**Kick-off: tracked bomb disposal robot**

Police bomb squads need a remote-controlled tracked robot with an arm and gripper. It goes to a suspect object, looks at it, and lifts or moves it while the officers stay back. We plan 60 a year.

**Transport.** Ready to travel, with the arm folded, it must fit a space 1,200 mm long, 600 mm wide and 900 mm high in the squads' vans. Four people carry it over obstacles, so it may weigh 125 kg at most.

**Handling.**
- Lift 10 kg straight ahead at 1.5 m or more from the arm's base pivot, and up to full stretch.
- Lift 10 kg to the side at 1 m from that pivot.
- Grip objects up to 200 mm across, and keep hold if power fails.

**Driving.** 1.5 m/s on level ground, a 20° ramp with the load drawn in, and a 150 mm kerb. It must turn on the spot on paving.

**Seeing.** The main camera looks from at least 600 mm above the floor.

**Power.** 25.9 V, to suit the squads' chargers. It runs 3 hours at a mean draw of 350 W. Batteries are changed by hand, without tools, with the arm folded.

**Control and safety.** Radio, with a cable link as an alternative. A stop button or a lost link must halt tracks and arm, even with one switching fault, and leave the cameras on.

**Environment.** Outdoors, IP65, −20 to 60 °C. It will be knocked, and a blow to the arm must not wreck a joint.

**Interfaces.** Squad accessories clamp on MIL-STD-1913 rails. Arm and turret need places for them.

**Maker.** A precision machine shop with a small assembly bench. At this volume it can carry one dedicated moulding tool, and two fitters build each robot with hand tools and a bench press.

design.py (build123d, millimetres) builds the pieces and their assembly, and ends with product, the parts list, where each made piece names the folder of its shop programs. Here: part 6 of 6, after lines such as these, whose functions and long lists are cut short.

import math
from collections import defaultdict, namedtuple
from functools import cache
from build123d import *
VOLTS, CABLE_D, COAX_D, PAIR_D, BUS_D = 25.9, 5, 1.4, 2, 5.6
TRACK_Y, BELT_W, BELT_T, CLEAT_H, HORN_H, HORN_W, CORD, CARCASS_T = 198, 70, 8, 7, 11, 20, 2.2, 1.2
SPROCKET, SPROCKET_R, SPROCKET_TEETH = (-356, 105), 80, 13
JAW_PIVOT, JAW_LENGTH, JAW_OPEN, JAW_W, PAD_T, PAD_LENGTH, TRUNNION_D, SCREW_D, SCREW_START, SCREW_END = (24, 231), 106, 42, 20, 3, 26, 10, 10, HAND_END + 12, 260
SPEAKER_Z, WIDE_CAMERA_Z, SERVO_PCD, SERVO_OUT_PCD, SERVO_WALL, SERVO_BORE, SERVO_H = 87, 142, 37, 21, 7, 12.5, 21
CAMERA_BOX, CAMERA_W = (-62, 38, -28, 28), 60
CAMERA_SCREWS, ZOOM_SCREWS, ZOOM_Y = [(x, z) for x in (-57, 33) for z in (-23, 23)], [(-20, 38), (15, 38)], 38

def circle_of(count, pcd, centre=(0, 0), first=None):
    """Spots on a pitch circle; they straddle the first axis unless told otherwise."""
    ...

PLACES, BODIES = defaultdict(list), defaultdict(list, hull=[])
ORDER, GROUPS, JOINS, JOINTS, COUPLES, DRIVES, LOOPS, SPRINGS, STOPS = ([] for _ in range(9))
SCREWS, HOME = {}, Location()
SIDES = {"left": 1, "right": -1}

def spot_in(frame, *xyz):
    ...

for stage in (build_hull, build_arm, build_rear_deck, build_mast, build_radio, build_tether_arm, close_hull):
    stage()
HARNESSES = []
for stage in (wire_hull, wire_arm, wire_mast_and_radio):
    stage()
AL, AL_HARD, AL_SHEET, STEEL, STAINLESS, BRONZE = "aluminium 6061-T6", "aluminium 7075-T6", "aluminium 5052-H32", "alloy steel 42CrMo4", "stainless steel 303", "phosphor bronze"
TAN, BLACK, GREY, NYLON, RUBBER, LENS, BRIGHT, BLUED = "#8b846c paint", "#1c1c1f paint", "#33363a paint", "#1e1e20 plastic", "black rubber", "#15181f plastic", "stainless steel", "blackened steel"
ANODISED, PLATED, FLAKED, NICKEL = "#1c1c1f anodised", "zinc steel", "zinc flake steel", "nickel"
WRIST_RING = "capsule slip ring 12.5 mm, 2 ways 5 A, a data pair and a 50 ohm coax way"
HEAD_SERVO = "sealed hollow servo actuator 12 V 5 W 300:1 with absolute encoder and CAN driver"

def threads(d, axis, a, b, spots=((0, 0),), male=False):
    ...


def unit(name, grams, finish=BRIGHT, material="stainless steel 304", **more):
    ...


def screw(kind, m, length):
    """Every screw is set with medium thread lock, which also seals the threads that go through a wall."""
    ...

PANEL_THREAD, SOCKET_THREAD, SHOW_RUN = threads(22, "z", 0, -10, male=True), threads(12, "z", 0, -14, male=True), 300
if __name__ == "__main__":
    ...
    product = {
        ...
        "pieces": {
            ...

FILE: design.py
            "Coax coupler": unit("SMA coupler 50 ohm in an adhesive clip", 5, NICKEL, "brass"),
            "Sealing washer": unit("bonded sealing washer M3, stainless with NBR lip", 0.2),
            "Grommet": unit("sealing grommet 7 mm for 1.4 mm cable", 1, RUBBER, "rubber EPDM"),
            "Blanking plug": unit("blanking plug for a 20 mm hole", 2, RUBBER, "rubber EPDM"),
            "Shaft seal": unit("lip seal G 32x42x4", 4, RUBBER, "rubber NBR"),
            "Lip seal 70": unit("thin-section rotary lip seal 70x74x4", 2, RUBBER, "rubber NBR"),
            "Lip seal 86": unit("thin-section rotary lip seal 86x90x4", 3, RUBBER, "rubber NBR"),
            "Lip seal 100": unit("thin-section rotary lip seal 100x104x4", 4, RUBBER, "rubber NBR"),
            "Lip seal 112": unit("thin-section rotary lip seal 112x116x4", 4, RUBBER, "rubber NBR"),
            "Rod wiper": unit("rod wiper seal 14x17.5x3", 1, RUBBER, "rubber NBR"),
            "Belt carcass": unit("endless aramid cord fabric 1986x66x1.2", 190, RUBBER, "fabric"),

            "Mast spring mount": unit("close-wound breakaway spring mount 36x36, M8 stud, M6 socket", 150, threads=threads(8, "z", 0, -12, male=True) + threads(6, "z", 36, 24)),
            "Head servo": unit(HEAD_SERVO, 110, BLACK, AL, threads=threads(3, "z", 0, 7, circle_of(4, SERVO_PCD))),
            "Head servo output": unit(HEAD_SERVO, 40, threads=threads(3, "z", -SERVO_WALL - 1, 6 - SERVO_WALL, circle_of(4, SERVO_OUT_PCD))),
            "Slip ring": unit("capsule slip ring 12.5 mm, 12 ways 2 A", 8, NYLON, "PBT-GF30"),
            "Slip ring rotor": unit("capsule slip ring 12.5 mm, 12 ways 2 A", 4, NYLON, "PBT-GF30"),
            "Wrist slip ring": unit(WRIST_RING, 9, NYLON, "PBT-GF30"),
            "Wrist slip ring rotor": unit(WRIST_RING, 4, NYLON, "PBT-GF30"),
            "Loudspeaker": unit("weatherproof loudspeaker 76 mm 8 ohm 5 W", 120, NYLON, "ASA"),
            "Wide camera": unit("sealed wide-angle Ethernet camera 12 V 1 W with second port and audio output", 20, LENS, AL),
            "Zoom camera": unit("1080p Ethernet block camera, 10x zoom, 12 V 4 W", 140, LENS, AL, threads=threads(3, "z", CAMERA_BOX[3] - 4, CAMERA_BOX[3] - 10, ZOOM_SCREWS)),
            "Camera window": unit("glass disc 36x2", 5, "clear", "glass"),
            "Radio": unit("MIMO radio module 12 V 10 W with two U.FL ports", 90, "aluminium", AL),
            "Antenna": unit("gooseneck antenna 450 mm 50 ohm on an M12 stud with SMA socket", 110, NYLON, "PA6-GF30", threads=threads(12, "z", 0, -7, male=True)),
            **{name: screw(*size) for name, size in SCREWS.items()},
        },
        "bodies": BODIES,
        "joins": JOINS,
        "joints": JOINTS,
        "stops": STOPS,
        "loops": LOOPS,
        "couples": COUPLES,
        "springs": SPRINGS,
        "drives": DRIVES,
        "rolls": {"along": [1, 0, 0], "wheels": []},
        # The full load at full reach is lifted ahead, with the noses lowered: shoulder and elbow then work between their gears' mean and
        # repeated peak torques, and the brakes hold it. The controller then takes 0.5 s to reach speed, and drives off only with the load drawn in.
        # From the joints' angles and currents and the inertial unit, it keeps the centre of mass within 180 mm of the middle abeam,
        # and behind the front bogies until the noses are down.
        "tools": [{"on": "Jaw pad-1", "at": spot_in(PLACES["Jaw pad"][0], 0, 0, PAD_T), "payload_kg": 10}],
        "harnesses": HARNESSES,
        "order": GROUPS + ORDER,
        "show": [
            {"move": {"roll": SHOW_RUN, **{side + " track": math.degrees(SHOW_RUN / (SPROCKET_R + CORD)) for side in SIDES}, "pan": 17}, "seconds": 1.2},
            {"move": {"shoulder": 95, "elbow": 85, "second elbow": 170, "wrist pitch": 20, "gripper": -2500, "tilt": -10}, "seconds": 1.8},
            {"move": {"shoulder": 122, "elbow": 68, "second elbow": 150, "wrist pitch": 10, "wrist roll": 90, "tilt": -20}, "seconds": 1},
            {"move": {"gripper": 4200}, "seconds": 0.7},
            {"move": {"shoulder": 85, "elbow": 85, "second elbow": 175, "turret": -50, "pan": -20, "tilt": 15}, "seconds": 1.6},
        ],
        "spec": {"grams": 100000, "volts": VOLTS, "watts": 350, "ip": 65, "run_hours": 3, "use": "outdoor", "celsius": [-20, 60]},
    }
